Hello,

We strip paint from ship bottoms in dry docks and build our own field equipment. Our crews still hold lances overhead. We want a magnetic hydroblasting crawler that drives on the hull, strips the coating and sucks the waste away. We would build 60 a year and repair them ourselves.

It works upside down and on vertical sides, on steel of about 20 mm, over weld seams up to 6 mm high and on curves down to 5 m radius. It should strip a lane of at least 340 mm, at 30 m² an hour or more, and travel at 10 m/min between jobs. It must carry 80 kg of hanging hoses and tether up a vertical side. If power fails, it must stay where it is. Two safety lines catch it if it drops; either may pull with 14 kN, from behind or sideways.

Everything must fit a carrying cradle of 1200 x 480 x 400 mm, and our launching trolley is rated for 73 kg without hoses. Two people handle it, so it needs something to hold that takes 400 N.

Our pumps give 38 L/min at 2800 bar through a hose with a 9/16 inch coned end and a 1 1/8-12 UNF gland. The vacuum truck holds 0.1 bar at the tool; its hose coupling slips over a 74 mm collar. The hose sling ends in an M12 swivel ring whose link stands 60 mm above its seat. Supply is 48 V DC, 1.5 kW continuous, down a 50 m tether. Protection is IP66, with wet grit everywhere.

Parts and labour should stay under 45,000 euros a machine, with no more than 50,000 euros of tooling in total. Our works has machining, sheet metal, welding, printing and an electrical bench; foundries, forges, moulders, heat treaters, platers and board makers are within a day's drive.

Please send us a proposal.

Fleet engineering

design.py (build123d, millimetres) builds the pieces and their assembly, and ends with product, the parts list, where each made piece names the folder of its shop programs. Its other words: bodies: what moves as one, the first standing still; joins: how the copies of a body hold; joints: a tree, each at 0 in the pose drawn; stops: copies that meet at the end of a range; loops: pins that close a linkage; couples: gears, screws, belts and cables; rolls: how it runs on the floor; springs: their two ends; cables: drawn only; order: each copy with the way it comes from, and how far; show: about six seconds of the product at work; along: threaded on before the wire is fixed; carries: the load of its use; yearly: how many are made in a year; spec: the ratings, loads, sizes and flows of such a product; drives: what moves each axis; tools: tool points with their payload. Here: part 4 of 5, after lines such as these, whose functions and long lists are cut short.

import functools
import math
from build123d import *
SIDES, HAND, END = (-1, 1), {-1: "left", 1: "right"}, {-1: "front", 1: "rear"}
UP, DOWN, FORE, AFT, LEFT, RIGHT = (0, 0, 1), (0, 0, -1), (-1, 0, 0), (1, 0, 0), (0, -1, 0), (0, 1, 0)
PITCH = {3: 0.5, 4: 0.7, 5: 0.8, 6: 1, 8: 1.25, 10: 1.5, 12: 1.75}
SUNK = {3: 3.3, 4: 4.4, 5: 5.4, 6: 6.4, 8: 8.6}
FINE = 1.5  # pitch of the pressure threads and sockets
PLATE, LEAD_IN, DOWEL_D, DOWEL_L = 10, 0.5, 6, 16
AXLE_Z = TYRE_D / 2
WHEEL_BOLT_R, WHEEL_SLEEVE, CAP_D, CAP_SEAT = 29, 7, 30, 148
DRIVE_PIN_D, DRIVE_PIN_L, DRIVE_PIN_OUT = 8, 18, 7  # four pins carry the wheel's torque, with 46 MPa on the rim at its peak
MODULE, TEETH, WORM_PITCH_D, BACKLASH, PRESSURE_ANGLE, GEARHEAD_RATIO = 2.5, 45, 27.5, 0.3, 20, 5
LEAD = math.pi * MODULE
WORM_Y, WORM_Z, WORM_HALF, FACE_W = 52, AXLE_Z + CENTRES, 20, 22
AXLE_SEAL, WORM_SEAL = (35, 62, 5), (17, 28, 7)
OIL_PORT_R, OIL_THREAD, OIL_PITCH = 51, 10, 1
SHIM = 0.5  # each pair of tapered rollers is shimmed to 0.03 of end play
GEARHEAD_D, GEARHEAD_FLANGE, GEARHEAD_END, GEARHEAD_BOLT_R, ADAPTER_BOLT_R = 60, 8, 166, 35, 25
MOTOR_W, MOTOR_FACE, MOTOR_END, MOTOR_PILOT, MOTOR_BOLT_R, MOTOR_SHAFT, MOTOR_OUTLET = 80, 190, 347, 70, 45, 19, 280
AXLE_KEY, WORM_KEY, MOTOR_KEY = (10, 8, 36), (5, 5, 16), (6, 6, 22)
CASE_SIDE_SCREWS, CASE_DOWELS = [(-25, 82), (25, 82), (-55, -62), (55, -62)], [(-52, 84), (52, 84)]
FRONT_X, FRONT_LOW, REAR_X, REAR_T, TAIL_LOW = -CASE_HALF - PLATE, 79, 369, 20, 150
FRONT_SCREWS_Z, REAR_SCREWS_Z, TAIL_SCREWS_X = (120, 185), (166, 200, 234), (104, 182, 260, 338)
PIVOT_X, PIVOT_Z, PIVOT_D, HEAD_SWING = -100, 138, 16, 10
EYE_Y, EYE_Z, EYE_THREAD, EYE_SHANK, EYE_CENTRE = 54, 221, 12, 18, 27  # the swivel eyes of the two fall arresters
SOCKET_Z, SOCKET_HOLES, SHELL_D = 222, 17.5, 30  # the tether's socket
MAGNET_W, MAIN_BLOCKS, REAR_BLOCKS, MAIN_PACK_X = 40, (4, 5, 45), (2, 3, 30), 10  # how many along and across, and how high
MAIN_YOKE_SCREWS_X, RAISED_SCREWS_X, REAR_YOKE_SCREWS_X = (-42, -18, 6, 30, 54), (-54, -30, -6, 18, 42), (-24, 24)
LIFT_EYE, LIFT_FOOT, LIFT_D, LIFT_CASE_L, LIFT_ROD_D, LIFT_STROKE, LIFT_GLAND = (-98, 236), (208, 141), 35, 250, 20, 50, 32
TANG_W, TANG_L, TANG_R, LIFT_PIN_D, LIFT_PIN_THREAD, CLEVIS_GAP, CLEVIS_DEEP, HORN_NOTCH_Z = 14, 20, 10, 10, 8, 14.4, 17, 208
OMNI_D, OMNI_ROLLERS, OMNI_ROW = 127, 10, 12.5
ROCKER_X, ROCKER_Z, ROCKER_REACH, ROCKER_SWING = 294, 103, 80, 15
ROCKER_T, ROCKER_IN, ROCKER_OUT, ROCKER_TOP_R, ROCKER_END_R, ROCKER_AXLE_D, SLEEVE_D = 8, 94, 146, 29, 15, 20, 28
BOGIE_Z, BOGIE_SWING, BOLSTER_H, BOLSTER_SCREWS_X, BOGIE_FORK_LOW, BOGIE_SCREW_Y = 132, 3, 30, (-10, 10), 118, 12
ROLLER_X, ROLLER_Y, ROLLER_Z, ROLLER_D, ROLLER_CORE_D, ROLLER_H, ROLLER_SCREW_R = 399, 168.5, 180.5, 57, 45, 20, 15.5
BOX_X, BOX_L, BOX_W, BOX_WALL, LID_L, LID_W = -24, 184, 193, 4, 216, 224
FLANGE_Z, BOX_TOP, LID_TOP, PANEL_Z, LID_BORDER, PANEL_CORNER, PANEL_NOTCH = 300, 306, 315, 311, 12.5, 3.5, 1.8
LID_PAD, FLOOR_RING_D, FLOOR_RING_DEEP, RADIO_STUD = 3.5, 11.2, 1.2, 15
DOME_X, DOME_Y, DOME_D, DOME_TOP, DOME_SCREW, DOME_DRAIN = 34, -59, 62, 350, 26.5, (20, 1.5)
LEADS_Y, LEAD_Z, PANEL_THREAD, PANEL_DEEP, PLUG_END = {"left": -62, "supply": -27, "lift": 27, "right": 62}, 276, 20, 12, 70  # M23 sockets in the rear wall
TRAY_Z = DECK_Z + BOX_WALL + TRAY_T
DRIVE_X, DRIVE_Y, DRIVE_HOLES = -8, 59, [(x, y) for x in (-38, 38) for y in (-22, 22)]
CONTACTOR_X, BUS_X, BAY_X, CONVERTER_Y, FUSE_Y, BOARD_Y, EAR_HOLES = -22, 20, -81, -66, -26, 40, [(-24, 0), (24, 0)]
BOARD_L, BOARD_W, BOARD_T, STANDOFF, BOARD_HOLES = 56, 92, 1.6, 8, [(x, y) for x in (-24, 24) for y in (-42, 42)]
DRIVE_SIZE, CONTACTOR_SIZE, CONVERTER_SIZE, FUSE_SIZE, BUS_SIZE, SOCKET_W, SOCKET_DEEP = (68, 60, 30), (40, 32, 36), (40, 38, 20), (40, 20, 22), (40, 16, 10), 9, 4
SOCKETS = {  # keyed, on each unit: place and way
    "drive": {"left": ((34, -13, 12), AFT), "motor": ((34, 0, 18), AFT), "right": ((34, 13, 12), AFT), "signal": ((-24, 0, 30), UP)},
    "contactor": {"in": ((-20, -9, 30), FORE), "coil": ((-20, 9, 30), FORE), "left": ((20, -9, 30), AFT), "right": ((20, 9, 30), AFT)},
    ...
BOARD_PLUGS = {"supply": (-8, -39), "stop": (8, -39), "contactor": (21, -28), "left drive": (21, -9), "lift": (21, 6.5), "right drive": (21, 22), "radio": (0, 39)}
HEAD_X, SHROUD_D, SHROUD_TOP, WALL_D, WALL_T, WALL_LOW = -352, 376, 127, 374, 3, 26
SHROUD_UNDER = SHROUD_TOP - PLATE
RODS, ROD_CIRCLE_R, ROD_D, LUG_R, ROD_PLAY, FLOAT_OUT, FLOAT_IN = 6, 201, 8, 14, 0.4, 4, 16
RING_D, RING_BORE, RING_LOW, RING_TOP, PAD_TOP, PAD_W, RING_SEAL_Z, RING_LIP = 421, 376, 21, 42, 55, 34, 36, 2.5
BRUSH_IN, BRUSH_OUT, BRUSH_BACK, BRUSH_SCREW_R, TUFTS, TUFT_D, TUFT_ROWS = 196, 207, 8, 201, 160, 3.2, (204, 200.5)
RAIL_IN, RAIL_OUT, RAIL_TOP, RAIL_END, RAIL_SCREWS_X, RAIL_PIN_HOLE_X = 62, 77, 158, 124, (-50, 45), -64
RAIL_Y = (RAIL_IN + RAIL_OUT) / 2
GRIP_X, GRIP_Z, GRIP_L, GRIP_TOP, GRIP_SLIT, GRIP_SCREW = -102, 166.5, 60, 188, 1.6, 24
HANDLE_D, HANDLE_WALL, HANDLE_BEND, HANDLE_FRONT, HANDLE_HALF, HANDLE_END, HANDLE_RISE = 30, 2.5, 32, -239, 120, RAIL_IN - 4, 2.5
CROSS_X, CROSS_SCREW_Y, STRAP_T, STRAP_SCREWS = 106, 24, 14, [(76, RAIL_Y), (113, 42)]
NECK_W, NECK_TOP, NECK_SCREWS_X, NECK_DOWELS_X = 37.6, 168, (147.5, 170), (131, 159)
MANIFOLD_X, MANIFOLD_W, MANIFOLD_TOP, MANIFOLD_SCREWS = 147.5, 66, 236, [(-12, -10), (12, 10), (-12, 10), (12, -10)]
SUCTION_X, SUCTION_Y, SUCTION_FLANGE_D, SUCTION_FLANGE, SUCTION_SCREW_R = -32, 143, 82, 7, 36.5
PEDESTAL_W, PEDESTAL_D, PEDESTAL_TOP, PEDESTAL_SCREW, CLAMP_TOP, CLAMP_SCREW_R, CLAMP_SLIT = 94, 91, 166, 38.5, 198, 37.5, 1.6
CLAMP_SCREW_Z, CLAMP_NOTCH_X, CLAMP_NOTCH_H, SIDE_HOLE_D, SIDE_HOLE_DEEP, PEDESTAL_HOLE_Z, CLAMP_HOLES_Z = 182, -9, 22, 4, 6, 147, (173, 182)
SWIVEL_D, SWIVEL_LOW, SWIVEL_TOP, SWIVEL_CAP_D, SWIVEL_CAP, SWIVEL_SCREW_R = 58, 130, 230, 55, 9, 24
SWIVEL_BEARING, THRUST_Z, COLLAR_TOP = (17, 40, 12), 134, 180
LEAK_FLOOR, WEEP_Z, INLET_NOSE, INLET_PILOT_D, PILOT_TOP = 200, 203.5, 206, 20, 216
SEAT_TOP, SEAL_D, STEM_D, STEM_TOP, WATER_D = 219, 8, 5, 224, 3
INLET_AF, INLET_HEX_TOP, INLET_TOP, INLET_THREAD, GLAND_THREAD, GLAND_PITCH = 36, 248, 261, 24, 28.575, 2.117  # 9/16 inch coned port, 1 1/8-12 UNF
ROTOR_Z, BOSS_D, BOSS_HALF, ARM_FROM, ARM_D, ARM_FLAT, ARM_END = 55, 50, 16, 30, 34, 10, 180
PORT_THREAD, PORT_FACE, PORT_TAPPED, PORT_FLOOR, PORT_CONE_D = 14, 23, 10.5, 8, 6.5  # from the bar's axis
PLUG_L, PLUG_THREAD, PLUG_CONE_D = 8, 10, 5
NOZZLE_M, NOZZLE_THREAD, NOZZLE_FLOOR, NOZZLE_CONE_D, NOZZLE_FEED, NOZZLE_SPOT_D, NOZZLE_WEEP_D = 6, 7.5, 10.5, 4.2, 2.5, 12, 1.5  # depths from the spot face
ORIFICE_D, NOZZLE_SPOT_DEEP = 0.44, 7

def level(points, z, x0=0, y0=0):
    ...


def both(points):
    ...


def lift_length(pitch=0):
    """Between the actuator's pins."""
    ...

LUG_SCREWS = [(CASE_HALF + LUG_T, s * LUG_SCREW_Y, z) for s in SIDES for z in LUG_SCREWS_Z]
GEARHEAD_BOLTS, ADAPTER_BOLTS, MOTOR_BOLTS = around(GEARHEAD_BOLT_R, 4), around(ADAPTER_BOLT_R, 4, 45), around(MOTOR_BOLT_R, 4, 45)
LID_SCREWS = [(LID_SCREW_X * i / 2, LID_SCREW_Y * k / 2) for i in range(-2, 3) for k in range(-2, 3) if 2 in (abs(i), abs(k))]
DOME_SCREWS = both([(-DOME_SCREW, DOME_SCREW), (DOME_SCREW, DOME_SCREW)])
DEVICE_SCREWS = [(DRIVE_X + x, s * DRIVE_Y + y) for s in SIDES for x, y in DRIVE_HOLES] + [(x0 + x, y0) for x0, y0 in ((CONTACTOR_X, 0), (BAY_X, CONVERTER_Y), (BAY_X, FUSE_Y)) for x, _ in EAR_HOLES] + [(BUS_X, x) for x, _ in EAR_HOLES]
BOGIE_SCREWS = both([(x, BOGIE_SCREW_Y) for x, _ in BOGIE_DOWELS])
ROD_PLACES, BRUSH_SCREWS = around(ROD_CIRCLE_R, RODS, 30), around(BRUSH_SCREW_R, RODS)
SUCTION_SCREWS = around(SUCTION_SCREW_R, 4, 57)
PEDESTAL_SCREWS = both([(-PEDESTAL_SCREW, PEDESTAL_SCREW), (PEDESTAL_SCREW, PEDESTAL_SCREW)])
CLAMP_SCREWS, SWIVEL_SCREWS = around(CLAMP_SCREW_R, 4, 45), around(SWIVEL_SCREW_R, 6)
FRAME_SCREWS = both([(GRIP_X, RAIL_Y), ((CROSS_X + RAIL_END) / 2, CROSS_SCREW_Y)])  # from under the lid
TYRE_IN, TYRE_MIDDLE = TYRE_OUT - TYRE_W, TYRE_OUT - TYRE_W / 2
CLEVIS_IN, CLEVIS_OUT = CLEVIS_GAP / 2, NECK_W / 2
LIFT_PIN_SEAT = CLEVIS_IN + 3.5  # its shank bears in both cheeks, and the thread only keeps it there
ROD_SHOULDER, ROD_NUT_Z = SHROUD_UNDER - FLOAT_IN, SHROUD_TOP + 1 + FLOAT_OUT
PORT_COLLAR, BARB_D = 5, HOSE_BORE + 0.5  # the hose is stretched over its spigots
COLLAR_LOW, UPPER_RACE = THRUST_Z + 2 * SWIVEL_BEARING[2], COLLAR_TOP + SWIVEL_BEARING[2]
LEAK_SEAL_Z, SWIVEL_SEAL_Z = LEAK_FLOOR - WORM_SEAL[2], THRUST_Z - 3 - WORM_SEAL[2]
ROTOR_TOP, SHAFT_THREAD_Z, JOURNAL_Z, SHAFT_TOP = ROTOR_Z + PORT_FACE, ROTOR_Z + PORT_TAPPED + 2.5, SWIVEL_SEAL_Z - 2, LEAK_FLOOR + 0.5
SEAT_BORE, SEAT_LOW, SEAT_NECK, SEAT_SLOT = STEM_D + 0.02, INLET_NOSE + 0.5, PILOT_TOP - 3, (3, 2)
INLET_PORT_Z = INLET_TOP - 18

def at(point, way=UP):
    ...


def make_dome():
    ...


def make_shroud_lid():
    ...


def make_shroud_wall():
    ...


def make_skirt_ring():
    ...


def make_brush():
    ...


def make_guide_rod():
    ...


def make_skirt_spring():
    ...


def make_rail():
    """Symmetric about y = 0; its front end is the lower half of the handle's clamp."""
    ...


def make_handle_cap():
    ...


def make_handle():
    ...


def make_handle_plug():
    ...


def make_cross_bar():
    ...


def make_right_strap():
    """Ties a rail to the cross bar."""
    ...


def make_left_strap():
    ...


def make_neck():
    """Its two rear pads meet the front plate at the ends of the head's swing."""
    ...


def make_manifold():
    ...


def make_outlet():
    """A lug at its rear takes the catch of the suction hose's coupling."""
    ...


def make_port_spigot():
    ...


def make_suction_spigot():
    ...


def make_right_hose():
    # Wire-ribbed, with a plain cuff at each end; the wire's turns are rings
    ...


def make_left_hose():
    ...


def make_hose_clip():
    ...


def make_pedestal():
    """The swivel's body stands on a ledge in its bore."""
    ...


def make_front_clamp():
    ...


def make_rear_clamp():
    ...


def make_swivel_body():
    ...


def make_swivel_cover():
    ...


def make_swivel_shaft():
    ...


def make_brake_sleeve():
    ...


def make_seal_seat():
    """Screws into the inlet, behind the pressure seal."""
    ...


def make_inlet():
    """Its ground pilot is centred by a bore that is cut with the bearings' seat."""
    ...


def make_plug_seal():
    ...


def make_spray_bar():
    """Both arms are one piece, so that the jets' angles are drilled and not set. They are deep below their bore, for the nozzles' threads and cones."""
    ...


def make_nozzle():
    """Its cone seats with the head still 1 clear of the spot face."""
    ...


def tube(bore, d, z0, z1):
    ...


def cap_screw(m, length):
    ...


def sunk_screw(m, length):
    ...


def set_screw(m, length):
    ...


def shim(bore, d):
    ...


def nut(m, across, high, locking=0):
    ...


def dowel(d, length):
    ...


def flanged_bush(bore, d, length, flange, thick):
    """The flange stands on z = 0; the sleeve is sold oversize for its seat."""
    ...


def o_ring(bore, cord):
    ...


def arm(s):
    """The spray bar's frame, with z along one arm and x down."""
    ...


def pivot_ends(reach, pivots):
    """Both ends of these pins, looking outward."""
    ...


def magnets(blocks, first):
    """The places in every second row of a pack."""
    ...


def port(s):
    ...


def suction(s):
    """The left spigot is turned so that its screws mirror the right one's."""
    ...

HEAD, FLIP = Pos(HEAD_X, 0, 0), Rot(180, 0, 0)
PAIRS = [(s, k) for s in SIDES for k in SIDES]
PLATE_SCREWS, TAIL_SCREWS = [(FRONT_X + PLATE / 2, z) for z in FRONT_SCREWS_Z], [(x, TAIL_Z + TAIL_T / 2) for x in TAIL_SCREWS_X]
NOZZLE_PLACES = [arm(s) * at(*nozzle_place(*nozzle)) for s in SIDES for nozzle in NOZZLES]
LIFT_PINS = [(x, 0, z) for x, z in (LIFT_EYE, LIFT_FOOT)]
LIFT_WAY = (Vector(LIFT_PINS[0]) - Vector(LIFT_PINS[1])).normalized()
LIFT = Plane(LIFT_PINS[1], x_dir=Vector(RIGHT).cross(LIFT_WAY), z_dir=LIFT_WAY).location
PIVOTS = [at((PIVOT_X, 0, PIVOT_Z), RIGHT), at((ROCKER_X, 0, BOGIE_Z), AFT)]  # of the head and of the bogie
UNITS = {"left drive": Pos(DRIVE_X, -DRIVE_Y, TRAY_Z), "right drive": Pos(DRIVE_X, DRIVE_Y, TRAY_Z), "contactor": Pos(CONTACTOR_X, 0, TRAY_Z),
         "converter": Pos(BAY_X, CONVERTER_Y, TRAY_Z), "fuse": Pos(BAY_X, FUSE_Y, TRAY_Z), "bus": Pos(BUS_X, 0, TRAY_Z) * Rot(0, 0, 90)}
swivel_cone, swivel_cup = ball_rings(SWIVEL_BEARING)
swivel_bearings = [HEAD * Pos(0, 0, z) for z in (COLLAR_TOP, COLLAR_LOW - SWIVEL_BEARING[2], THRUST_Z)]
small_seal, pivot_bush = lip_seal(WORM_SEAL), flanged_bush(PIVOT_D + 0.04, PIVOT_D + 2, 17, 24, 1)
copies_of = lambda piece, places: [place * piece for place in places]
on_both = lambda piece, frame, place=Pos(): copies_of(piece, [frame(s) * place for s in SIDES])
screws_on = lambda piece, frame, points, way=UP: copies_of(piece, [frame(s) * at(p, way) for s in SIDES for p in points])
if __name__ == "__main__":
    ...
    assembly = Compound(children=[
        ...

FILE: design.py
        Pos(DOME_X, DOME_Y, BOX_TOP - LID_PAD) * FLIP * nut(12, 18, 6),  # Radio nut-1
        Pos(DOME_X, DOME_Y, PANEL_Z) * make_dome(),  # Dome-1
        *copies_of(sunk_screw(3, 8), map(Pos, level(DOME_SCREWS, PANEL_Z + 4, DOME_X, DOME_Y))),  # Dome screw
        HEAD * make_shroud_lid(),  # Shroud lid-1
        HEAD * make_shroud_wall(),  # Shroud wall-1
        *copies_of(flanged_bush(ROD_D + 0.04, ROD_D + 2, 10, 15, 1), map(Pos, level(ROD_PLACES, SHROUD_TOP, HEAD_X))),  # Rod bush
        HEAD * make_skirt_ring(),  # Skirt ring-1
        HEAD * Pos(0, 0, RING_SEAL_Z) * o_ring(RING_BORE - 5, 5),  # Skirt seal-1
        HEAD * make_brush(),  # Brush-1
        *copies_of(cap_screw(4, 20), map(Pos, level(BRUSH_SCREWS, RING_TOP, HEAD_X))),  # Brush screw
        *copies_of(make_guide_rod(), [HEAD * Pos(p) for p in ROD_PLACES]),  # Guide rod
        *copies_of(make_skirt_spring(), map(Pos, level(ROD_PLACES, PAD_TOP, HEAD_X))),  # Skirt spring
        *copies_of(nut(6, 10, 5.2, 1.8), map(Pos, level(ROD_PLACES, ROD_NUT_Z, HEAD_X))),  # Rod nut
        *on_both(make_rail(), lambda s: HEAD * Pos(0, s * RAIL_Y, 0)),  # Rail
        *copies_of(cap_screw(6, 30), map(Pos, level(both([(x, RAIL_Y) for x in RAIL_SCREWS_X]), RAIL_TOP - 10, HEAD_X))),  # Rail screw
        HEAD * make_cross_bar(),  # Cross bar-1
        *copies_of(cap_screw(6, 20), [at(p, DOWN) for p in level(FRAME_SCREWS, SHROUD_UNDER, HEAD_X)]),  # Frame screw
        HEAD * make_left_strap(),  # Left strap-1
        HEAD * make_right_strap(),  # Right strap-1
        *copies_of(cap_screw(4, 16), map(Pos, level(both(STRAP_SCREWS), RAIL_TOP + STRAP_T - 6, HEAD_X))),  # Strap screw
        HEAD * Pos(GRIP_X, 0, GRIP_Z) * Rot(0, HANDLE_RISE, 0) * make_handle(),  # Handle-1
        *on_both(make_handle_plug(), lambda s: HEAD * at((GRIP_X, s * HANDLE_END, GRIP_Z), (0, -s, 0))),  # Handle plug
        *on_both(make_handle_cap(), lambda s: HEAD * Pos(GRIP_X, s * RAIL_Y, 0)),  # Handle cap
        *copies_of(cap_screw(4, 25), [HEAD * Pos(GRIP_X + k * GRIP_SCREW, s * RAIL_Y, GRIP_TOP - 6) for s, k in PAIRS]),  # Handle screw
        *on_both(set_screw(5, 8), lambda s: HEAD * Pos(GRIP_X, s * RAIL_Y, GRIP_Z + HANDLE_D / 2 - HANDLE_WALL + 8.1)),  # Handle set screw
        HEAD * make_neck(),  # Neck-1
        *copies_of(cap_screw(8, 25), [HEAD * at((x, 0, SHROUD_UNDER), DOWN) for x in NECK_SCREWS_X]),  # Neck screw
        *copies_of(dowel(DOWEL_D, DOWEL_L), [HEAD * Pos(x, 0, SHROUD_TOP - DOWEL_L / 2) for x in NECK_DOWELS_X]),  # Neck dowel
        *copies_of(pivot_bush, pivot_ends(NECK_W / 2, PIVOTS[:1])),  # Neck bush
        HEAD * Pos(MANIFOLD_X, 0, 0) * make_manifold(),  # Manifold-1
        *copies_of(cap_screw(4, 25), [at(p, DOWN) for p in level(MANIFOLD_SCREWS, SHROUD_TOP + 23, HEAD_X + MANIFOLD_X)]),  # Manifold screw
        HEAD * Pos(MANIFOLD_X, 0, 0) * make_outlet(),  # Outlet-1
        *on_both(make_port_spigot(), port),  # Port spigot
        *on_both(make_suction_spigot(), suction),  # Suction spigot
        *screws_on(cap_screw(4, 16), suction, level(SUCTION_SCREWS, -PLATE), DOWN),  # Spigot screw
        HEAD * make_left_hose(),  # Left hose-1
        HEAD * make_right_hose(),  # Right hose-1
        *copies_of(make_hose_clip(), [p for s in SIDES for p in (suction(s) * Pos(0, 0, SUCTION_FLANGE), port(s) * Pos(0, 0, PORT_COLLAR))]),  # Hose clip
        HEAD * make_pedestal(),  # Pedestal-1
        *copies_of(cap_screw(5, 14), map(Pos, level(PEDESTAL_SCREWS, SHROUD_TOP + PLATE - SUNK[5], HEAD_X))),  # Pedestal screw
        HEAD * make_front_clamp(),  # Front clamp-1
        HEAD * make_rear_clamp(),  # Rear clamp-1
        *copies_of(cap_screw(5, 35), map(Pos, level(CLAMP_SCREWS, CLAMP_TOP - SUNK[5], HEAD_X))),  # Clamp screw
        *on_both(cap_screw(5, 20), lambda s: HEAD * at((CLAMP_NOTCH_X, s * CLAMP_SCREW_R, CLAMP_SCREW_Z), FORE)),  # Pinch screw

        HEAD * make_swivel_body(),  # Swivel body-1
        *copies_of(swivel_cone, swivel_bearings),  # Swivel bearing cone
        *copies_of(swivel_cup, swivel_bearings),  # Swivel bearing cup
        HEAD * make_brake_sleeve(),  # Brake sleeve-1
        HEAD * tube(22.05, 34, COLLAR_LOW + 2, COLLAR_TOP - 2),  # Brake magnet-1
        HEAD * make_swivel_shaft(),  # Swivel shaft-1
        HEAD * Pos(0, 0, THRUST_Z - SHIM) * shim(32, 39.8),  # Swivel shim-1
        HEAD * make_swivel_cover(),  # Swivel cover-1
        *copies_of(small_seal, [HEAD * Pos(0, 0, z) for z in (SWIVEL_SEAL_Z, LEAK_SEAL_Z)]),  # Swivel lip seal
        *copies_of(cap_screw(4, 16), [at(p, DOWN) for p in level(SWIVEL_SCREWS, SWIVEL_LOW - SWIVEL_CAP, HEAD_X)]),  # Swivel screw
        HEAD * make_seal_seat(),  # Seal seat-1
        HEAD * tube(STEM_D - 0.03, SEAL_D, SEAT_TOP, STEM_TOP + 1),  # Pressure seal-1
        HEAD * make_inlet(),  # Inlet-1
        arm(1) * make_spray_bar(),  # Spray bar-1
        *on_both(make_plug_seal(), arm),  # Plug seal
        *on_both(set_screw(8, PLUG_L), arm, Pos(0, 0, ARM_END)),  # Arm plug
        *copies_of(make_nozzle(), NOZZLE_PLACES),  # Nozzle
    ])


# ================================================================ the product
def every(name, count, first=1):
    return [f"{name}-{k}" for k in range(first, first + count)]


def side(s, **counts):
    """The left (-1) or right (1) share of the copies of each piece; an underscore stands for a space."""
    return [copy for name, count in counts.items() for copy in every(name.replace("_", " "), count, 1 + count * (s > 0))]


def one(name, s):
    return f"{name}-{1 + (s > 0)}"


def made(name, material, finish, **more):
    return name, {"folder": name.lower().replace(" ", "_"), "material": material, "finish": finish, **more}


def bought(name, what, finish="stainless steel", **more):
    return name, {"bought": what, "finish": finish, **more}


def thread(male, d, a, b, pitch=None):
    return {"male": male, "d": d, "pitch": pitch or PITCH[d], "from": list(a), "to": list(b)}


def tapped(points, d, z0, z1):
    return [thread(False, d, (x, y, z0), (x, y, z1)) for x, y in points]


def put(copies, way=UP, travel=60, **more):
    return {"put": [copies] if isinstance(copies, str) else copies, "from": list(way), "travel": travel, **more}


def along(copies, *path):
    return {"put": [copies] if isinstance(copies, str) else copies, "path": [list(p) for p in path]}


def group(name, steps):
    return {"group": name, "steps": steps}


ALU, BRIGHT, STAINLESS, HARD = "aluminium 6061-T6", "aluminium", "stainless steel 316", "stainless steel 420"
MAGNETS = {"Main": (MAIN_BLOCKS, ("Pole magnet", "Middle magnet")), "Rear": (REAR_BLOCKS, ("Rear pole magnet", "Rear middle magnet"))}
PACKS = {pack: [copy for first in (1, 0) for copy in every(names[first], len(magnets(blocks, first)))] for pack, (blocks, names) in MAGNETS.items()}
SCREWS = {  # all are set in medium thread locker, as are the lift pins
    "ISO4762": {"Carrier screw": "M6x20", "Hub screw": "M8x20", "Wheel screw": "M6x30", "Bell screw": "M5x40", "Gearhead screw": "M5x16", "Adapter screw": "M5x20", "Motor screw": "M6x20", "Housing screw": "M8x20",
                "Post screw": "M6x40", "Pin screw": "M6x16", "Socket screw": "M4x12", "Main yoke screw": "M6x20", "Rear yoke screw": "M6x20", "Hanger screw": "M8x25", "Rocker screw": "M8x16",
                "Spacer screw": "M4x16", "Bar screw": "M8x30", "Box screw": "M6x20", "Device screw": "M3x8", "Board screw": "M3x6", "Lid screw": "M3x10", "Brush screw": "M4x20", "Rail screw": "M6x30",
                "Frame screw": "M6x20", "Strap screw": "M4x16", "Handle screw": "M4x25", "Neck screw": "M8x25", "Manifold screw": "M4x25", "Spigot screw": "M4x16", "Pedestal screw": "M5x14",
                "Clamp screw": "M5x35", "Pinch screw": "M5x20", "Swivel screw": "M4x16", "Stop screw": "M8x25", "Lug screw": "M8x40", "Rear screw": "M8x25", "Bogie screw": "M6x25"},
    "ISO7380": {"Plate screw": "M5x20", "Tail screw": "M6x20", "Fork screw": "M4x10", "Roller screw": "M3x8", "Cover side screw": "M5x16", "Cover rear screw": "M5x12", "Tub screw": "M4x10"},
    "ISO10642": {"Front screw": "M5x18", "Dome screw": "M3x8", "Plug screw": "M5x12"},
    "ISO4026": {"Handle set screw": "M5x8", "Roller set screw": "M4x10", "Arm plug": f"M8x{PLUG_L}"},
    "ISO4017": {"Omni bolt": "M10x80"},
    "ISO7040": {"Omni nut": "M10", "Rod nut": "M6"},
    "ISO4035": {"Radio nut": "M12"},
    "ISO2338": {"Roller pin": "8x40", "Drive pin": f"{DRIVE_PIN_D}x{DRIVE_PIN_L}", **{f"{n} dowel": f"{DOWEL_D}x{DOWEL_L}" for n in ("Housing", "Post", "Neck", "Bogie")}},
}
MOTOR = "servo motor 48 V 750 W 2.39 N m 3000 rpm IP67, 80 flange, with 24 V spring brake and 17-bit encoder"
GEARHEAD = "planetary gearbox 5:1, size 60, 40 N m"
OMNI = "double omni wheel 127 mm with sealed ball bearings, 125 kg"
BEARINGS = {"Axle": ("tapered roller bearing 32006 X, 30 x 55 x 17", 105, 65), "Outer": ("tapered roller bearing 32007 X, 35 x 62 x 18", 140, 85), "Worm": ("tapered roller bearing 30203, 17 x 40 x 13.25", 48, 30),
            "Swivel": ("sealed angular contact ball bearing 7203 B-2RS, 17 x 40 x 12", 33, 32)}  # with the grams of the inner and the outer ring
WORM_SET = "of a matched worm gear set, 45:1, 70 centres, module 2.5, 200 N m"
ACTUATOR = f"inline linear actuator 24 V 1.7 A, 2200 N at 3 mm/s, self-locking to 5400 N, {LIFT_D} tube, stroke {LIFT_STROKE}, with bushed eyes, limit switches, position sensor and RS-485 driver, stainless, IP67"
SWIVEL_EYE = "stainless swivel anchor eye M12 with its key, for fall arrest to EN 795 A, 22 kN in every direction"
HOSE = "polyurethane suction hose, 60 bore, with wire helix"

pieces = dict([
    *[made(n, ALU, BRIGHT) for n in ("Gear housing", "Worm plug", "Motor bell", "Motor adapter", "Rim", "Hub cap", "Tail plate", "Rear plate", "Hanger", "Rocker plate", "Rocker sleeve", "Rocker spacer",
                                     "Bar packer", "Roller bar", "Roller fork", "Roller core", "Roller cap", "Box", "Box lid", "Tray", "Shroud lid", "Rail", "Handle cap", "Cross bar", "Left strap", "Right strap",
                                     "Manifold", "Outlet", "Port spigot", "Suction spigot", "Pedestal", "Front clamp", "Rear clamp", "Hose lug", "Bolster")],
    *[made(n, ALU, "dark grey anodised aluminium") for n in ("Side plate", "Bearing carrier", "Front plate", "Post")],
    *[made(n, "aluminium 5052-H32", "dark grey anodised aluminium") for n in ("Main tub", "Rear tub")],
    *[made(n, STAINLESS, "stainless steel") for n in ("Head pin", "Pin washer", "Rocker axle", "Rocker washer", "Stop post", "Roller collar", "Swivel cover", "Plug seal")],
    made("Bogie pin", STAINLESS, "stainless steel", folder="head_pin"),
    made("Lift pin", HARD, "stainless steel", threads=[thread(True, LIFT_PIN_THREAD, (0, 0, LIFT_PIN_SEAT + 2), (0, 0, CLEVIS_OUT))]),
    made("Coupling", "steel C45", "blackened steel"),
    *[made(n, "mild steel S235", "zinc steel") for n in ("Main yoke", "Rear yoke")],
    made("Hub", "alloy steel 42CrMo4", "nickel"),
    made("Axle shaft", "alloy steel 42CrMo4", "steel"),
    bought("Worm", f"hardened and ground worm {WORM_SET}", "steel", material="case-hardening steel 16MnCr5"),
    bought("Worm wheel", f"throated worm wheel, CuSn12Ni rim on a steel hub, {WORM_SET}", "bronze", grams=1460),
    made("Tyre", "rubber NR", "black rubber"),
    made("Roller tread", "rubber NR", "dark grey rubber"),
    made("Cover", "ASA", "white plastic"),
    made("Dome", "resin", "white paint"),
    made("Controller board", "FR4", "green"),
    made("Shroud wall", "aluminium 5052-H32", BRIGHT),
    made("Handle", "stainless steel 304", "stainless steel"),
    made("Skirt spring", "stainless steel 304", "stainless steel"),
    made("Guide rod", STAINLESS, "stainless steel", threads=[thread(True, 6, (0, 0, PAD_TOP - 12), (0, 0, PAD_TOP - 2)), thread(True, 6, (0, 0, ROD_NUT_Z + 1.5), (0, 0, ROD_NUT_Z + 8))]),
    *[made(n, ALU, BRIGHT, threads=[thread(False, LIFT_PIN_THREAD, (x, LIFT_PIN_SEAT, z), (x, CLEVIS_OUT, z))]) for n, (x, z) in (("Neck", (LIFT_EYE[0] - HEAD_X, LIFT_EYE[1])), ("Bogie fork", LIFT_FOOT))],
    made("Skirt ring", ALU, BRIGHT, threads=tapped(ROD_PLACES, 6, PAD_TOP, PAD_TOP - 14)),
    made("Brake sleeve", "copper", "copper"),
    made("Seal seat", "phosphor bronze", "bronze", threads=[thread(True, PORT_THREAD, (0, 0, SEAT_LOW), (0, 0, SEAT_NECK), FINE)]),
    made("Swivel body", STAINLESS, "stainless steel", threads=[thread(False, INLET_THREAD, (0, 0, SWIVEL_TOP), (0, 0, PILOT_TOP + 4), FINE)]),
    made("Inlet", HARD, "stainless steel", threads=[thread(True, INLET_THREAD, (0, 0, PILOT_TOP + 1), (0, 0, SWIVEL_TOP - 3), FINE), thread(False, GLAND_THREAD, (0, 0, INLET_TOP), (0, 0, INLET_PORT_Z + 4), GLAND_PITCH),
                                                    thread(False, PORT_THREAD, (0, 0, INLET_NOSE), (0, 0, SEAT_NECK), FINE)]),
    made("Swivel shaft", HARD, "stainless steel", threads=[thread(True, PORT_THREAD, (0, 0, SHAFT_THREAD_Z), (0, 0, ROTOR_TOP + 1), FINE)]),
    made("Spray bar", HARD, "stainless steel", threads=[thread(False, PORT_THREAD, (-PORT_FACE, 0, 0), (-PORT_TAPPED, 0, 0), FINE)]),
    *[bought(name, f"{standard} {size}") for standard, sizes in SCREWS.items() for name, size in sizes.items()],
    bought("Motor", MOTOR, "black paint", grams=2950), bought("Motor rotor", MOTOR, "steel", grams=355),
    bought("Gearhead case", GEARHEAD, BRIGHT, grams=870, threads=tapped(ADAPTER_BOLTS, 5, GEARHEAD_END, GEARHEAD_END - 11)),
    bought("Gearhead output", GEARHEAD, "steel", grams=80), bought("Gearhead input", GEARHEAD, "steel", grams=150),
    *[bought(f"{n} bearing {ring}", what, "steel", grams=g) for n, (what, *grams) in BEARINGS.items() for ring, g in zip(("cone", "cup"), grams)],
    bought("Roller bearing inner", "BEARING 608"), bought("Roller bearing outer", "BEARING 608"),
    bought("Axle seal", "double-lip shaft seal {} x {} x {}".format(*AXLE_SEAL), "black rubber", material="rubber FKM"),
    *[bought(n, "double-lip shaft seal 17 x 28 x 7", "black rubber", material="rubber FKM") for n in ("Worm seal", "Swivel lip seal")],
    *[bought(n, f"ORING {size}", "black rubber", material="rubber NBR") for n, size in (("Carrier O-ring", "118x2.5"), ("Worm O-ring", "36.8x2"), ("Floor O-ring", "8x1.5"), ("Radio O-ring", "19x2"))],
    bought("Skirt seal", "closed-cell EPDM sponge cord 5 mm, joined to a ring", "black rubber", material="foam"),
    bought("Axle shim", "laminated flange shim, 1.5 peeled to about 0.5", material="stainless steel 304"),
    bought("Oil plug", "screw plug DIN 908 M10 x 1 with seal ring", material=STAINLESS, threads=[thread(True, OIL_THREAD, (0, 0, 0), (0, 0, -8), OIL_PITCH)]),
    bought("Vent plug", "filler plug M10 x 1 with 0.2 bar breather valve, tight in any position", material=STAINLESS, threads=[thread(True, OIL_THREAD, (0, 0, 0), (0, 0, -8), OIL_PITCH)]),
    bought("Wheel sleeve", f"spacer sleeve 6.4 x 10 x {WHEEL_SLEEVE}", material=STAINLESS),
    *[bought(f"{n} shim", "laminated shim ring 32 x 39.8 x 0.5", material="stainless steel 304") for n in ("Worm", "Swivel")],
    bought("Actuator case", ACTUATOR, grams=780), bought("Actuator rod", ACTUATOR, grams=170),
    bought("Lid seal", "silicone O-ring cord 2 mm, joined to a ring", "black rubber", material="silicone"),
    bought("Pressure seal", "rotary pressure seal 5 x 8 x 6, UHMW-PE, 3000 bar", "white plastic", material="HDPE"),
    *[bought(n, "parallel key DIN 6885 A {} x {} x {}".format(*size), "steel", material="steel C45") for n, size in (("Gear key", AXLE_KEY), ("Hub key", AXLE_KEY), ("Worm key", WORM_KEY))],
    *[bought(n, f"polymer plain bearing bush {size}", "dark grey plastic", material="acetal (POM)") for n, size in (("Rocker bush", "20 x 23 x 16.5, flanged"), *[(f"{n} bush", "16 x 18 x 17, flanged") for n in ("Neck", "Bolster")], ("Rod bush", "8 x 10 x 10, flanged"))],
    *[bought(name, f"neodymium block magnet N52, {MAGNET_W} x {MAGNET_W} x {high}, magnetised through the {size}, nickel and epoxy coated", "nickel", grams=12 * high)
      for (_, _, high), names in MAGNETS.values() for name, size in zip(names, (high, MAGNET_W))],
    *[bought(f"{pack} potting", "toughened epoxy potting resin, low viscosity, cures at room temperature", "black plastic", material="resin") for pack in PACKS],
    bought("Brake magnet", "neodymium ring magnet N42SH, 22 x 34 x 18, eight poles", "nickel", grams=71),
    bought("Omni wheel", OMNI, "black plastic", material="PA6-GF30", grams=520), bought("Omni sleeve", OMNI, "steel", grams=70),
    bought("Eye bolt", SWIVEL_EYE, grams=65, threads=[thread(True, EYE_THREAD, (0, 0, 0), (0, 0, -EYE_SHANK))]), bought("Safety eye", SWIVEL_EYE, grams=125),
    bought("Tether socket", "M40 hybrid flange socket connector with potted back shell and lead, keyed, 60 V 70 A, IP67 on both sides", "nickel", grams=190),
    bought("Panel socket", "M23 hybrid panel socket connector with leads and O-ring, keyed, 60 V 30 A a pin, IP67", "nickel", grams=45,
           threads=[thread(True, PANEL_THREAD, (0, 0, 0), (0, 0, -PANEL_DEEP), FINE), thread(True, 23, (0, 0, 22), (0, 0, 10), 1)]),
    bought("Lead plug", "M23 hybrid plug connector, moulded onto its lead, keyed, 60 V 30 A a pin, IP67", "nickel", grams=80, threads=[thread(False, 23, (0, 0, 13), (0, 0, 22.2), 1)]),
    bought("Socket nut", "lock nut M20 x 1.5", "nickel", material="brass C360", threads=[thread(False, PANEL_THREAD, (0, 0, 0), (0, 0, 3.5), FINE)]),
    bought("Servo drive", "servo drive 48 V 25 A, RS-485, keyed plugs", "black paint", grams=220),
    bought("Contactor", "sealed contactor 60 V 80 A with auxiliary contact, coil 24 V 3 W, keyed plugs", "black plastic", grams=120),
    bought("Converter", "DC-DC converter 36 to 72 V in, 24 V 100 W out, with input fuse, keyed plugs", BRIGHT, grams=85),
    bought("Fuse holder", "MIDI fuse holder with fuse 58 V 50 A, keyed plugs", "black plastic", grams=35),
    bought("Terminal block", "four-way terminal block 60 V 80 A, keyed plugs", "black plastic", grams=30),
    bought("Radio", "radio receiver with antenna, 5 V 0.3 W, M12 stud, IP67", "black plastic", grams=45, threads=[thread(True, 12, (0, 0, 0), (0, 0, -RADIO_STUD))]),
    bought("Standoff", "hexagon spacer M3 x 8, male and female", "brass", material="brass C360", threads=[thread(True, 3, (0, 0, 0), (0, 0, -5)), thread(False, 3, (0, 0, STANDOFF), (0, 0, STANDOFF - 6))]),
    bought("Brush", "tufted ring brush 414 mm, nylon bristles, six M4 brass inserts", "dark grey plastic", material="PA6", grams=200, threads=tapped(BRUSH_SCREWS, 4, RING_LOW + BRUSH_BACK, RING_LOW + 0.4)),
    *[bought(f"{n} hose", HOSE, "#d6cdc8 plastic", material="TPU", grams=260) for n in ("Left", "Right")],
    bought("Cover spacer", "ABS spacer 5.3 x 9 x 5", "white plastic", material="ABS"),
    bought("Handle plug", "ribbed tube plug for 30 mm tube", "black plastic", material="LDPE"),
    bought("Hose clip", "stepless band hose clamp 66 mm", material="stainless steel 304"),
    bought("Nozzle", f"sapphire jet nozzle {ORIFICE_D} mm, M6 with 60 degree cone, 3000 bar", material=HARD, threads=[thread(True, NOZZLE_M, (0, 0, 1), (0, 0, -NOZZLE_THREAD))]),
])

bodies = {"chassis": ["Front plate-1"]}
bodies["bogie"] = ["Bolster-1", "Rocker axle-1", "Rear yoke-1", "Rear tub-1", "Rear potting-1", *PACKS["Rear"], *every("Tub screw", 4, 9),
                   *[copy for s in SIDES for copy in side(s, Bolster_bush=1, Hanger=1, Hanger_screw=2, Stop_post=2, Stop_screw=2, Rear_yoke_screw=2, Rocker_washer=1, Rocker_screw=1)]]
joints = [{"name": "bogie roll", "type": "hinge", "on": "chassis", "moves": "bogie", "at": [ROCKER_X, 0, BOGIE_Z], "axis": list(AFT), "range": [-BOGIE_SWING, BOGIE_SWING], "holds_by": "load"}]
joins, couples, stops, drives, gearboxes = [], [], [], [], []
for s, hand in HAND.items():
    out, inward = (0, s, 0), (0, -s, 0)
    n = lambda name: one(name, s)
    two = lambda name: side(s, **{name: 2})
    bodies[f"{hand} wheel"] = side(s, Rim=1, Tyre=1, Hub=1, Hub_cap=1, Hub_screw=1, Hub_key=2, Drive_pin=4, Wheel_sleeve=4, Wheel_screw=4, Axle_shaft=1, Gear_key=2, Worm_wheel=1, Axle_bearing_cone=1, Outer_bearing_cone=1)
    bodies[f"{hand} worm"] = side(s, Worm=1, Worm_bearing_cone=2, Worm_key=1, Coupling=1, Gearhead_output=1)
    bodies[f"{hand} motor rotor"] = side(s, Motor_rotor=1, Gearhead_input=1)
    bodies[f"{hand} rocker"] = side(s, Rocker_sleeve=1, Rocker_plate=2, Rocker_bush=2, Rocker_spacer=3, Spacer_screw=6, Omni_sleeve=2, Omni_bolt=2, Omni_nut=2)
    bodies[f"{hand} side roller"] = side(s, Roller_core=1, Roller_cap=1, Roller_tread=1, Roller_screw=4, Roller_bearing_outer=2)
    bodies[f"{hand} safety eye"] = [n("Safety eye")]
    hinge = lambda name, on, place, axis, **more: joints.append({"name": f"{hand} {name}", "type": "hinge", "on": on, "moves": f"{hand} {name}", "at": list(place), "axis": list(axis), **more})
    hinge("wheel", "chassis", (0, s * TYRE_MIDDLE, AXLE_Z), LEFT)
    hinge("worm", "chassis", (0, s * WORM_Y, WORM_Z), AFT)
    hinge("motor rotor", "chassis", (MOTOR_FACE, s * WORM_Y, WORM_Z), AFT)
    hinge("rocker", "bogie", (ROCKER_X, s * (ROCKER_IN + ROCKER_OUT) / 2, ROCKER_Z), LEFT, range=[-ROCKER_SWING, ROCKER_SWING], holds_by="load")
    hinge("side roller", "chassis", (ROLLER_X, s * ROLLER_Y, ROLLER_Z), UP)
    hinge("safety eye", "chassis", (REAR_X, s * EYE_Y, EYE_Z), AFT)
    for k, wheel in zip(SIDES, two("Omni wheel")):
        bodies[f"{hand} {END[k]} omni"] = [wheel]
        hinge(f"{END[k]} omni", f"{hand} rocker", (ROCKER_X + k * ROCKER_REACH, s * (ROCKER_IN + ROCKER_OUT) / 2, OMNI_D / 2), LEFT)
    stops += [{"joint": f"{hand} rocker", "at": -s * k * ROCKER_SWING, "between": [two("Rocker plate")[0], pin]} for k, pin in zip(SIDES, two("Stop post"))]
    stops.append({"joint": "bogie roll", "at": s * BOGIE_SWING, "between": [n("Hanger"), "Tail plate-1"]})
    couples += [{"follows": f"{hand} worm", "drive": f"{hand} wheel", "ratio": TEETH, "between": [n("Worm"), n("Worm wheel")]},
                {"follows": f"{hand} motor rotor", "drive": f"{hand} worm", "ratio": GEARHEAD_RATIO, "between": [n("Gearhead input"), n("Gearhead output")], "unit": True}]
    # 2.39 N m x 5 x 0.96 x 45 x 0.5 gives 258 N m, and the worm set bears 200; a loaded vertical climb asks 120, and 150 with all drag. The drives stop at 23 A, which is the peak
    drives.append({"joint": f"{hand} wheel", "by": [n("Motor"), n("Motor rotor")], "rated": 200, "peak": 300, "speed": 80, "brake": True})
    joins += [[n("Tyre"), n("Rim"), "overmould"], [n("Roller tread"), n("Roller core"), "glue"], [n("Axle seal"), n("Bearing carrier"), "press"], [n("Worm seal"), n("Motor bell"), "press"],
              [n("Cover spacer"), "Cover-1", "glue"], [n("Neck bush"), "Neck-1", "press"], [n("Bolster bush"), "Bolster-1", "press"], [n("Bogie dowel"), "Bogie fork-1", "press"], [n("Port spigot"), "Manifold-1", "weld"],
              [n("Axle bearing cup"), n("Gear housing"), "press"], [n("Outer bearing cup"), n("Bearing carrier"), "press"],
              *[[n(name), n("Axle shaft"), "press"] for name in ("Axle bearing cone", "Outer bearing cone", "Worm wheel", "Hub")], *[[pin, n("Hub"), "press"] for pin in side(s, Drive_pin=4)],
              *[[copy, n(seat), "press"] for name, seat in (("Worm bearing cone", "Worm"), ("Housing dowel", "Gear housing"), ("Post dowel", "Post"), ("Rocker bush", "Rocker sleeve"), ("Roller bearing outer", "Roller core")) for copy in two(name)],
              *[[clip, f"{hand.title()} hose-1", "clamp"] for clip in two("Hose clip")], *[[f"{hand.title()} hose-1", n(spigot), "clamp"] for spigot in ("Suction spigot", "Port spigot")]]
    ring = lambda k: [two("Worm bearing cone")[k], two("Worm bearing cup")[k]]
    gearboxes += [
        group(f"{hand} plug", [put(n("Worm plug")), put(two("Worm O-ring")[0], AFT, 20)]),
        group(f"{hand} bell", [put(n("Motor bell")), put(two("Worm O-ring")[1], FORE, 20), put(n("Worm seal"), FORE, 20)]),
        group(f"{hand} shaft", [
            put(n("Axle shaft")), *[put(copy, way, 20) for copy, way in zip(two("Gear key"), (UP, DOWN))], put(n("Worm wheel"), out, 120), put(n("Axle bearing cone"), inward, 30), put(n("Outer bearing cone"), out, 90)]),
        group(f"{hand} carrier", [put(n("Bearing carrier")), put(n("Outer bearing cup"), inward, 30), put(n("Carrier O-ring"), inward, 20), put(n("Axle seal"), out, 20)]),
        group(f"{hand} gearbox", [
            put(n("Gear housing")), put(n("Axle bearing cup"), out, 100), put(f"@{hand} shaft", out, 100), put(n("Worm"), AFT, 140, lead=LEAD, at=[0, s * WORM_Y, WORM_Z]), put(ring(0), FORE, 30), put(ring(1), AFT, 60),
            put(n("Worm shim"), FORE, 20), put(f"@{hand} plug", FORE, 20), put(two("Plug screw"), FORE, 20), put(f"@{hand} bell", AFT, 50), put(side(s, Bell_screw=4), AFT, 70),
            put(two("Housing dowel"), out, 20), put(n("Axle shim"), out, 60), put(f"@{hand} carrier", out, 80), put(side(s, Carrier_screw=4, Oil_plug=2, Vent_plug=1), out, 30),
            along(n("Worm key"), (0, 0, -4), (60, 0, 0)), put(n("Coupling"), AFT, 60),
            put(side(s, Gearhead_case=1, Gearhead_output=1, Gearhead_input=1), AFT, 40), put(side(s, Gearhead_screw=4), AFT, 70), put(n("Motor adapter"), AFT, 30), put(side(s, Adapter_screw=4), AFT, 40),
            put(side(s, Motor=1, Motor_rotor=1), AFT, 50), put(side(s, Motor_screw=4), AFT, 170)]),
        group(f"{hand} rocker", [
            put(n("Rocker sleeve")), put(two("Rocker plate")[0], inward, 30), put(side(s, Rocker_spacer=3), out, 70), put(side(s, Spacer_screw=6)[:3], inward, 30), put(two("Rocker plate")[1], out, 20), put(side(s, Spacer_screw=6)[3:], out, 30),
            put(two("Rocker bush")[0], inward, 25), put(two("Rocker bush")[1], out, 25),
            *[put([two("Omni wheel")[i], two("Omni sleeve")[i]], (k, 0, 0), 100) for i, k in enumerate(SIDES)], put(two("Omni bolt"), out, 90), put(two("Omni nut"), inward, 20)]),
        group(f"{hand} roller", [
            put(n("Roller core")), put(n("Roller tread"), UP, 30), *[put([two("Roller bearing inner")[i], two("Roller bearing outer")[i]], UP, 30) for i in (0, 1)], put(n("Roller cap"), UP, 10), put(side(s, Roller_screw=4), UP, 15),
            put(two("Roller collar")[0], DOWN, 10), put(two("Roller collar")[1], UP, 10)]),
        group(f"{hand} fork", [put(n("Roller fork")), put(f"@{hand} roller", out, 60), put(n("Roller pin"), DOWN, 50), put(n("Roller set screw"), (-s, 0, 0), 20)]),
        group(f"{hand} hub", [put(n("Hub")), put(side(s, Drive_pin=4), out, 30)]),
        group(f"{hand} post", [put(n("Post")), put(two("Post dowel"), AFT, 20)]),
        group(f"{hand} wheel", [put(n("Rim")), put(n("Tyre"), out, 60)]),
        group(f"{hand} hose", [put(f"{hand.title()} hose-1"), put(two("Hose clip")[0], DOWN, 20), put(two("Hose clip")[1], inward, 20), put(n("Suction spigot"), DOWN, 30)]),
    ]

bodies["skirt"] = ["Skirt ring-1", "Skirt seal-1", "Brush-1", *every("Brush screw", RODS), *every("Guide rod", RODS), *every("Rod nut", RODS)]
bodies["jet rotor"] = ["Swivel shaft-1", "Brake magnet-1", "Spray bar-1", *every("Swivel bearing cone", 3), *every("Plug seal", 2), *every("Arm plug", 2), *every("Nozzle", len(NOZZLE_PLACES))]
bodies["head"] = [copy for name, count in {
    "Shroud lid": 1, "Shroud wall": 1, "Rod bush": RODS, "Skirt spring": RODS, "Rail": 2, "Rail screw": 4, "Cross bar": 1, "Frame screw": 4, "Left strap": 1, "Right strap": 1, "Strap screw": 4, "Handle": 1, "Handle plug": 2, "Handle cap": 2,
    "Handle screw": 4, "Handle set screw": 2, "Neck": 1, "Neck screw": 2, "Neck bush": 2, "Neck dowel": 2, "Manifold": 1, "Manifold screw": 4, "Outlet": 1, "Port spigot": 2, "Suction spigot": 2, "Spigot screw": 8, "Left hose": 1, "Right hose": 1,
    "Hose clip": 4, "Pedestal": 1, "Pedestal screw": 4, "Front clamp": 1, "Rear clamp": 1, "Clamp screw": 4, "Pinch screw": 2, "Swivel body": 1, "Swivel bearing cup": 3, "Brake sleeve": 1, "Swivel cover": 1,
    "Swivel lip seal": 2, "Swivel screw": 6, "Seal seat": 1, "Pressure seal": 1, "Inlet": 1, "Swivel shim": 1, "Lift pin": 1}.items() for copy in every(name, count)]
bodies["actuator"], bodies["actuator rod"] = ["Actuator case-1"], ["Actuator rod-1"]
LIFT_ENDS = [round(lift_length(pitch) - lift_length(), 2) for pitch in (HEAD_SWING, -HEAD_SWING)]
joints += [
    {"name": "head pitch", "type": "hinge", "on": "chassis", "moves": "head", "at": [PIVOT_X, 0, PIVOT_Z], "axis": list(RIGHT), "range": [-HEAD_SWING, HEAD_SWING]},
    {"name": "actuator foot", "type": "hinge", "on": "chassis", "moves": "actuator", "at": list(LIFT_PINS[1]), "axis": list(RIGHT)},
    {"name": "actuator stroke", "type": "slide", "on": "actuator", "moves": "actuator rod", "at": list(LIFT_PINS[0]), "axis": list(LIFT_WAY), "range": LIFT_ENDS},
    {"name": "skirt float", "type": "slide", "on": "head", "moves": "skirt", "at": [HEAD_X, 0, RING_TOP], "axis": list(UP), "range": [-FLOAT_OUT, FLOAT_IN], "holds_by": "load"},
    {"name": "jet rotor", "type": "hinge", "on": "head", "moves": "jet rotor", "at": [HEAD_X, 0, ROTOR_Z], "axis": list(UP)},
]
stops += [{"joint": "head pitch", "at": s * HEAD_SWING, "between": ["Neck-1", "Front plate-1"]} for s in SIDES]
stops += [{"joint": "actuator stroke", "at": end, "between": ["Neck-1", "Front plate-1"]} for end in LIFT_ENDS]
# 2200 N on a lever of 89 to 97 mm; its driver stops it there, and just short of the neck's pads
drives.append({"joint": "head pitch", "by": ["Actuator case-1", "Actuator rod-1"], "rated": 195, "peak": 195, "speed": 1.8, "brake": True})
stops += [{"joint": "skirt float", "at": -FLOAT_OUT, "between": ["Rod nut-1", "Rod bush-1"]}, {"joint": "skirt float", "at": FLOAT_IN, "between": ["Guide rod-1", "Shroud lid-1"]}]
joins += [
    ["Shroud wall-1", "Shroud lid-1", "weld"],  # TIG fillet, from inside, with the free edge on a round jig
    ["Outlet-1", "Manifold-1", "weld"], ["Skirt seal-1", "Skirt ring-1", "glue"], ["Brake sleeve-1", "Swivel body-1", "press"], ["Brake magnet-1", "Swivel shaft-1", "glue"],
    ["Swivel lip seal-1", "Swivel cover-1", "press"], ["Swivel lip seal-2", "Swivel body-1", "press"], *[[pin, "Neck-1", "press"] for pin in every("Neck dowel", 2)],
    ["Front clamp-1", "Swivel body-1", "clamp"], ["Rear clamp-1", "Swivel body-1", "clamp"], *[[cap, "Handle-1", "clamp"] for cap in every("Handle cap", 2)],
    *[[bush, "Shroud lid-1", "press"] for bush in every("Rod bush", RODS)], *[[copy, "Handle-1", "press"] for copy in every("Handle plug", 2)],
    *[[f"Swivel bearing {ring}-{k}", seat, "press"] for ring, seat in (("cone", "Swivel shaft-1"), ("cup", "Swivel body-1")) for k in (1, 2, 3)],
    *[[copy, f"{pack} yoke-1", "glue"] for pack, blocks in PACKS.items() for copy in blocks],  # slid on and bonded in a jig
    *[[f"{pack} potting-1", f"{pack} tub-1", "glue"] for pack in PACKS],
]


def each_side(**counts):
    """Steps that bring these copies in from the left and from the right."""
    return [put(side(s, **{name: count}), (0, s, 0), 120) for name, count in counts.items() for s in SIDES]


def swivel_bearing(k, way):
    return put([f"Swivel bearing cone-{k}", f"Swivel bearing cup-{k}"], way, 110)


order = [
    *gearboxes,
    group("swivel shaft", [put("Swivel shaft-1"), put("Brake magnet-1", UP, 90), swivel_bearing(1, UP), put("Brake sleeve-1", DOWN, 130), swivel_bearing(2, DOWN), swivel_bearing(3, DOWN)]),
    group("swivel cover", [put("Swivel cover-1"), put("Swivel lip seal-1", UP, 20)]),
    group("inlet", [put("Inlet-1"), put("Pressure seal-1", DOWN, 30), put("Seal seat-1", DOWN, 20)]),
    group("swivel", [
        put("Swivel body-1"), put("Swivel lip seal-2", DOWN, 90), put("@swivel shaft", DOWN, 110),  # chilled to -20 C with its bearings and the brake's sleeve, it slides into the body at 120 C
        put("Swivel shim-1", DOWN, 80), put("@swivel cover", DOWN, 80), put(every("Swivel screw", 6), DOWN, 30), put("@inlet", UP, 30)]),
    group("rotor", [
        put("Spray bar-1"), *[put(one(name, s), (s, 0, 0), 30) for s in SIDES for name in ("Plug seal", "Arm plug")],
        *[put(f"Nozzle-{k + 1}", tuple(Plane(place).z_dir), 15) for k, place in enumerate(NOZZLE_PLACES)]]),
    group("skirt", [
        put("Skirt ring-1"), put("Skirt seal-1", UP, 30), put("Brush-1", DOWN, 20), put(every("Brush screw", RODS), UP, 40), put(every("Guide rod", RODS), UP, 20), put(every("Skirt spring", RODS), UP, 90)]),
    group("manifold", [
        put("Manifold-1"), put("Outlet-1", UP, 20), *each_side(Port_spigot=1), put("Neck-1", DOWN, 20), put(every("Manifold screw", 4), DOWN, 60), *each_side(Neck_bush=1), put(every("Neck dowel", 2), DOWN, 20)]),
    group("head", [
        put("Shroud lid-1"), put("Shroud wall-1", DOWN, 20), put(every("Rail", 2), UP, 20), put(every("Rail screw", 4), UP, 50), put("Cross bar-1", UP, 40), put(every("Frame screw", 4), DOWN, 120),
        put(["Left strap-1", "Right strap-1"], UP, 20), put(every("Strap screw", 4), UP, 30), put("@manifold", UP, 100), put(every("Neck screw", 2), DOWN, 120),
        put("Pedestal-1", UP, 50), put(every("Pedestal screw", 4), UP, 50), put("@swivel", UP, 110), put("Rear clamp-1", UP, 110), put("Front clamp-1", UP, 110), put(every("Pinch screw", 2), FORE, 50), put(every("Clamp screw", 4), UP, 50),
        put("@left hose", LEFT, 100), put("@right hose", RIGHT, 100), put(every("Spigot screw", 8), DOWN, 120), put("@rotor", DOWN, 70), put(every("Rod bush", RODS), UP, 20), put("@skirt", DOWN, 130), put(every("Rod nut", RODS), UP, 20),
        put("Handle-1", UP, 40), put("Handle plug-1", RIGHT, 20), put("Handle plug-2", LEFT, 20), put(every("Handle cap", 2), UP, 30), put(every("Handle screw", 4) + every("Handle set screw", 2), UP, 40)]),
    group("main magnet", [put("Main yoke-1"), *[put(m, DOWN, 50) for m in PACKS["Main"]], put("Main tub-1", DOWN, 50), put(every("Tub screw", 4), FORE, 20), put(every("Tub screw", 4, 5), AFT, 20), {"put": ["Main potting-1"], "in_place": "poured"}]),
    group("rear magnet", [put("Rear yoke-1"), *[put(m, DOWN, 50) for m in PACKS["Rear"]], put("Rear tub-1", DOWN, 50), put(every("Tub screw", 2, 9), FORE, 20), put(every("Tub screw", 2, 11), AFT, 20), {"put": ["Rear potting-1"], "in_place": "poured"}]),
    group("box", [put("Box-1"), put(every("Floor O-ring", 4), DOWN, 10)]),
    group("cover", [put("Cover-1"), *[put(one("Cover spacer", s), (0, -s, 0), 20) for s in SIDES]]),
    *[group(f"{hand} hanger", [put(one("Hanger", s)), put(side(s, Stop_post=2), (0, s, 0), 20), put(side(s, Stop_screw=2), (0, -s, 0), 40)]) for s, hand in HAND.items()],
    group("bolster", [put("Bolster-1"), *[put(one("Bolster bush", s), (s, 0, 0), 20) for s in SIDES]]),
    group("bogie fork", [
        put("Bogie fork-1"), put(every("Bogie dowel", 2), UP, 20), put("@bolster", DOWN, 40), put("Bogie pin-1", AFT, 100), along("Pin washer-3", (-2, 0, 0), (0, 0, -40)), put("Pin washer-4", AFT, 20),
        along("Pin screw-3", (-17, 0, 0), (0, 0, -40)), put("Pin screw-4", AFT, 30)]),
    group("tail", [
        put("@bogie fork"), put("@left hanger", LEFT, 20), put(side(-1, Hanger_screw=2), LEFT, 40), put("Rocker axle-1", RIGHT, 260), put("@right hanger", RIGHT, 120), put(side(1, Hanger_screw=2), RIGHT, 40),
        put("Tail plate-1", UP, 20), put(every("Bogie screw", len(BOGIE_SCREWS)), UP, 30), put(["Actuator case-1", "Actuator rod-1"], tuple(LIFT_WAY), 40), put("Lift pin-2", LEFT, 50)]),
    group("tray", [
        put("Tray-1"), put([*every("Servo drive", 2), "Contactor-1", "Converter-1", "Fuse holder-1", "Terminal block-1", *every("Standoff", 4)], UP, 50), put(every("Device screw", len(DEVICE_SCREWS)), UP, 50),
        put("Controller board-1", UP, 40), put(every("Board screw", 4), UP, 40)]),
    group("lid", [put("Box lid-1"), put("Radio O-ring-1", UP, 10), put("Radio-1", UP, 30), put("Radio nut-1", DOWN, 20), put("Dome-1", UP, 40), put(every("Dome screw", 4), UP, 50)]),
    put("Front plate-1"), put("@left gearbox", AFT, 30), put("Hose lug-1", RIGHT, 80), put("@right gearbox", RIGHT, 120), put(every("Front screw", 8), FORE, 30), put(every("Lug screw", len(LUG_SCREWS)), AFT, 50),
    put("@left post", FORE, 20), put("@right post", FORE, 20), put(every("Post screw", 6), FORE, 60), *each_side(Side_plate=1, Housing_screw=len(CASE_SIDE_SCREWS)),
    put("@tail", tuple(-LIFT_WAY), 300), put("Rear plate-1", AFT, 30), *each_side(Plate_screw=len(PLATE_SCREWS), Tail_screw=len(TAIL_SCREWS), Rear_screw=len(REAR_SCREWS_Z)),
    put("Tether socket-1", AFT, 30), put(every("Socket screw", 4), AFT, 40),
    put("@box", UP, 70), put("@tray", UP, 70), put(every("Box screw", 4), UP, 70),
    *[along(every(name, len(LEADS_Y)), (out, 0, 0), (0, 0, 70)) for name, out in (("Panel socket", 65), ("Socket nut", -9), ("Lead plug", 45))],
    put("Lid seal-1", UP, 10), put("@lid", UP, 30), put(every("Lid screw", len(LID_SCREWS)), UP, 20),

    put("@head", FORE, 140), put("Head pin-1", LEFT, 100), *each_side(Pin_washer=1, Pin_screw=1), put("Lift pin-1", LEFT, 80),
    put("@main magnet", DOWN, 130), *each_side(Main_yoke_screw=len(MAIN_YOKE_SCREWS_X)), put("@rear magnet", DOWN, 40), *each_side(Rear_yoke_screw=2),
    put("@left rocker", LEFT, 100), put("@right rocker", RIGHT, 100), *each_side(Rocker_washer=1, Rocker_screw=1),
    group("roller bar", [put("Roller bar-1"), put("@left fork", LEFT, 30), put("@right fork", RIGHT, 30), put(every("Fork screw", 8)[::2], FORE, 20), put(every("Fork screw", 8)[1::2], AFT, 20)]),
    put("Bar packer-1", AFT, 60), put("@roller bar", AFT, 60), put(every("Bar screw", 2), AFT, 60),
    *[along(copy, (0, 0, lift), (0, s * 50, 0)) for s in SIDES for copy, lift in zip(side(s, Hub_key=2), (6, -6))], put("@left hub", LEFT, 60), put("@right hub", RIGHT, 60), *each_side(Hub_cap=1, Hub_screw=1),
    put("@left wheel", LEFT, 80), put("@right wheel", RIGHT, 80), *each_side(Wheel_sleeve=4, Wheel_screw=4),
    put("@cover", UP, 160), *each_side(Cover_side_screw=1), put(every("Cover rear screw", 2), AFT, 30), *[put(side(s, Eye_bolt=1, Safety_eye=1), AFT, 30) for s in SIDES],
]


def cable(d, finish, *way):
    return {"d": d, "finish": finish, "through": [["chassis", [round(v, 1) for v in place], list(heading)] for place, heading in way]}


def plug(name, heading=UP):
    x, y = BOARD_PLUGS[name]
    return (BAY_X + x, BOARD_Y + y, TRAY_Z + STANDOFF + BOARD_T), heading


def socket(unit, name, arriving=False, up=0):
    """A cable's end in one of a unit's sockets."""
    place, way = SOCKETS[unit.split()[-1]][name]
    mouth = Plane(UNITS[unit] * at(place, way)).offset(SOCKET_DEEP)
    return mouth.origin + Vector(0, 0, up), [round(v) for v in mouth.z_dir * (1 - 2 * arriving)]


# Supply rails
#   48 V, 30 A at the rated torque and 44 A at the peak: ground cabinet, set to 54 V > 50 m tether of 2 x 10 mm2, which drops 5 V, and 8 at the peak > 70 A socket > lead and plug, two pins a pole
#     > 50 A fuse > 80 A contactor > both servo drives, held to 23 A each; the return runs over the terminal block. 6 mm2 to the contactor, 4 mm2 from there.
#   24 V, 4 A, of which 2.9 are drawn: converter, behind the fuse > controller board, with its 4 A fuse > contactor coil (0.13 A), through the stop loop;
#     and > the contactor's auxiliary contact > both brakes (0.45 A each) and the head's actuator (1.7 A).
#   5 V, 0.5 A and 3.3 V: regulators on the board > radio and gate driver; processor, gyro and RS-485 bus. Radio and bus have a serial port each.
# Each drive feeds its motor, passes the board's brake output on and reads the encoder through one hybrid lead (4 x 2.5 + 2 x 0.5 mm2 and a screened pair), which plugs into the box's rear wall.
# The actuator has its driver, limit switches and position sensor inside; one lead (2 x 0.75 mm2 and the bus pair) plugs into the same wall.
# The stop button stands on the ground cabinet. Its loop runs in the tether: opened, it drops the contactor, and with it the supply of both brakes and the actuator, and dumps the pump's pressure.
# The cabinet also dumps it when the bus reports that the wheels stand, so that the jets can't bore into the plate, and when the vacuum fails. It vents the suction whenever it dumps the pump.
INSIDE, OUTSIDE, OVERHEAD = BOX_X + BOX_L / 2 - PANEL_DEEP, BOX_X + BOX_L / 2 + PLUG_END, BOX_TOP - 6
DRIVE_REAR, DRIVE_TOP, CONTACTOR_FRONT, CONTACTOR_REAR = DRIVE_X + DRIVE_SIZE[0] / 2, TRAY_Z + DRIVE_SIZE[2], CONTACTOR_X - CONTACTOR_SIZE[0] / 2, CONTACTOR_X + CONTACTOR_SIZE[0] / 2
SUPPLY_Y, AISLE, LIFT_OUTLET = LEADS_Y["supply"], 22.5, Plane(LIFT * at((LIFT_D / 2 + 1, 0, LIFT_GLAND), AFT))
BLACK, RED, ORANGE, SIGNAL = "black rubber", "#c0281e plastic", "#e07818 plastic", "grey plastic"
cables = [
    cable(14, BLACK, ((REAR_X - REAR_T - 2, 0, SOCKET_Z), FORE), ((240, 0, LEAD_Z), FORE), ((OUTSIDE, SUPPLY_Y, LEAD_Z), FORE)),
    cable(4.5, RED, ((INSIDE, SUPPLY_Y, LEAD_Z + 5), FORE), ((CONTACTOR_REAR, -AISLE, OVERHEAD), FORE), ((-54, -AISLE, OVERHEAD), FORE), socket("fuse", "in", True)),
    cable(4.5, BLACK, ((INSIDE, SUPPLY_Y + 5, LEAD_Z), FORE), ((BUS_X + 14, -12, DRIVE_TOP), FORE), socket("bus", "in", True)),
    cable(4.5, RED, socket("fuse", "out"), ((BAY_X + 2, -16, OVERHEAD), AFT), socket("contactor", "in", True)),
    cable(2, RED, socket("fuse", "out"), ((BAY_X, -46, OVERHEAD - 4), LEFT), socket("converter", "in", True)),
    cable(2, BLACK, socket("bus", "converter"), ((BUS_X - 10, -AISLE, LEAD_Z + 4), FORE), ((-40, -AISLE, LEAD_Z + 4), FORE), ((-56, -48, DRIVE_TOP + 4), LEFT), socket("converter", "in", True)),
    cable(3, SIGNAL, socket("converter", "out"), ((BAY_X - 22, -35, OVERHEAD), RIGHT), plug("supply", DOWN)),
    cable(3, SIGNAL, ((INSIDE, SUPPLY_Y, LEAD_Z - 5), FORE), ((INSIDE - 14, 0, LEAD_Z), RIGHT), ((CONTACTOR_REAR, AISLE, LEAD_Z + 4), FORE), ((CONTACTOR_FRONT, AISLE, DRIVE_TOP), FORE), ((-62, 8, OVERHEAD - 4), FORE), plug("stop", DOWN)),
    cable(3, SIGNAL, plug("contactor"), socket("contactor", "coil", True)),
    cable(3.5, SIGNAL, plug("right drive"), ((-45, DRIVE_Y, OVERHEAD + 2), AFT), socket("right drive", "signal", True)),
    cable(3.5, SIGNAL, plug("left drive"), ((-52, 10, OVERHEAD + 3), LEFT), ((-36, -44, OVERHEAD + 3), LEFT), socket("left drive", "signal", True)),
    cable(4, SIGNAL, plug("lift"), ((-40, 36, OVERHEAD - 4), AFT), ((BUS_X - 10, LEADS_Y["lift"], OVERHEAD - 4), AFT), ((INSIDE, LEADS_Y["lift"], LEAD_Z), AFT)),
    {"d": 6, "finish": BLACK, "through": [["chassis", [OUTSIDE, LEADS_Y["lift"], LEAD_Z], list(AFT)], ["chassis", [OUTSIDE + 50, 4, LEAD_Z - 26], list(DOWN)], ["chassis", [OUTSIDE + 55, 0, WORM_Z - 10], list(DOWN)],
                                          ["actuator", [round(v, 1) for v in LIFT_OUTLET.origin], [round(-v, 2) for v in LIFT_OUTLET.z_dir]]]},
    cable(2, SIGNAL, ((DOME_X, DOME_Y, PANEL_Z - RADIO_STUD), DOWN), ((DOME_X - 8, DOME_Y, DRIVE_TOP + 2.5), FORE), ((-10, -30, OVERHEAD + 4), RIGHT), ((-10, 55, OVERHEAD), RIGHT), ((-55, 79, OVERHEAD), FORE), plug("radio", DOWN)),
]
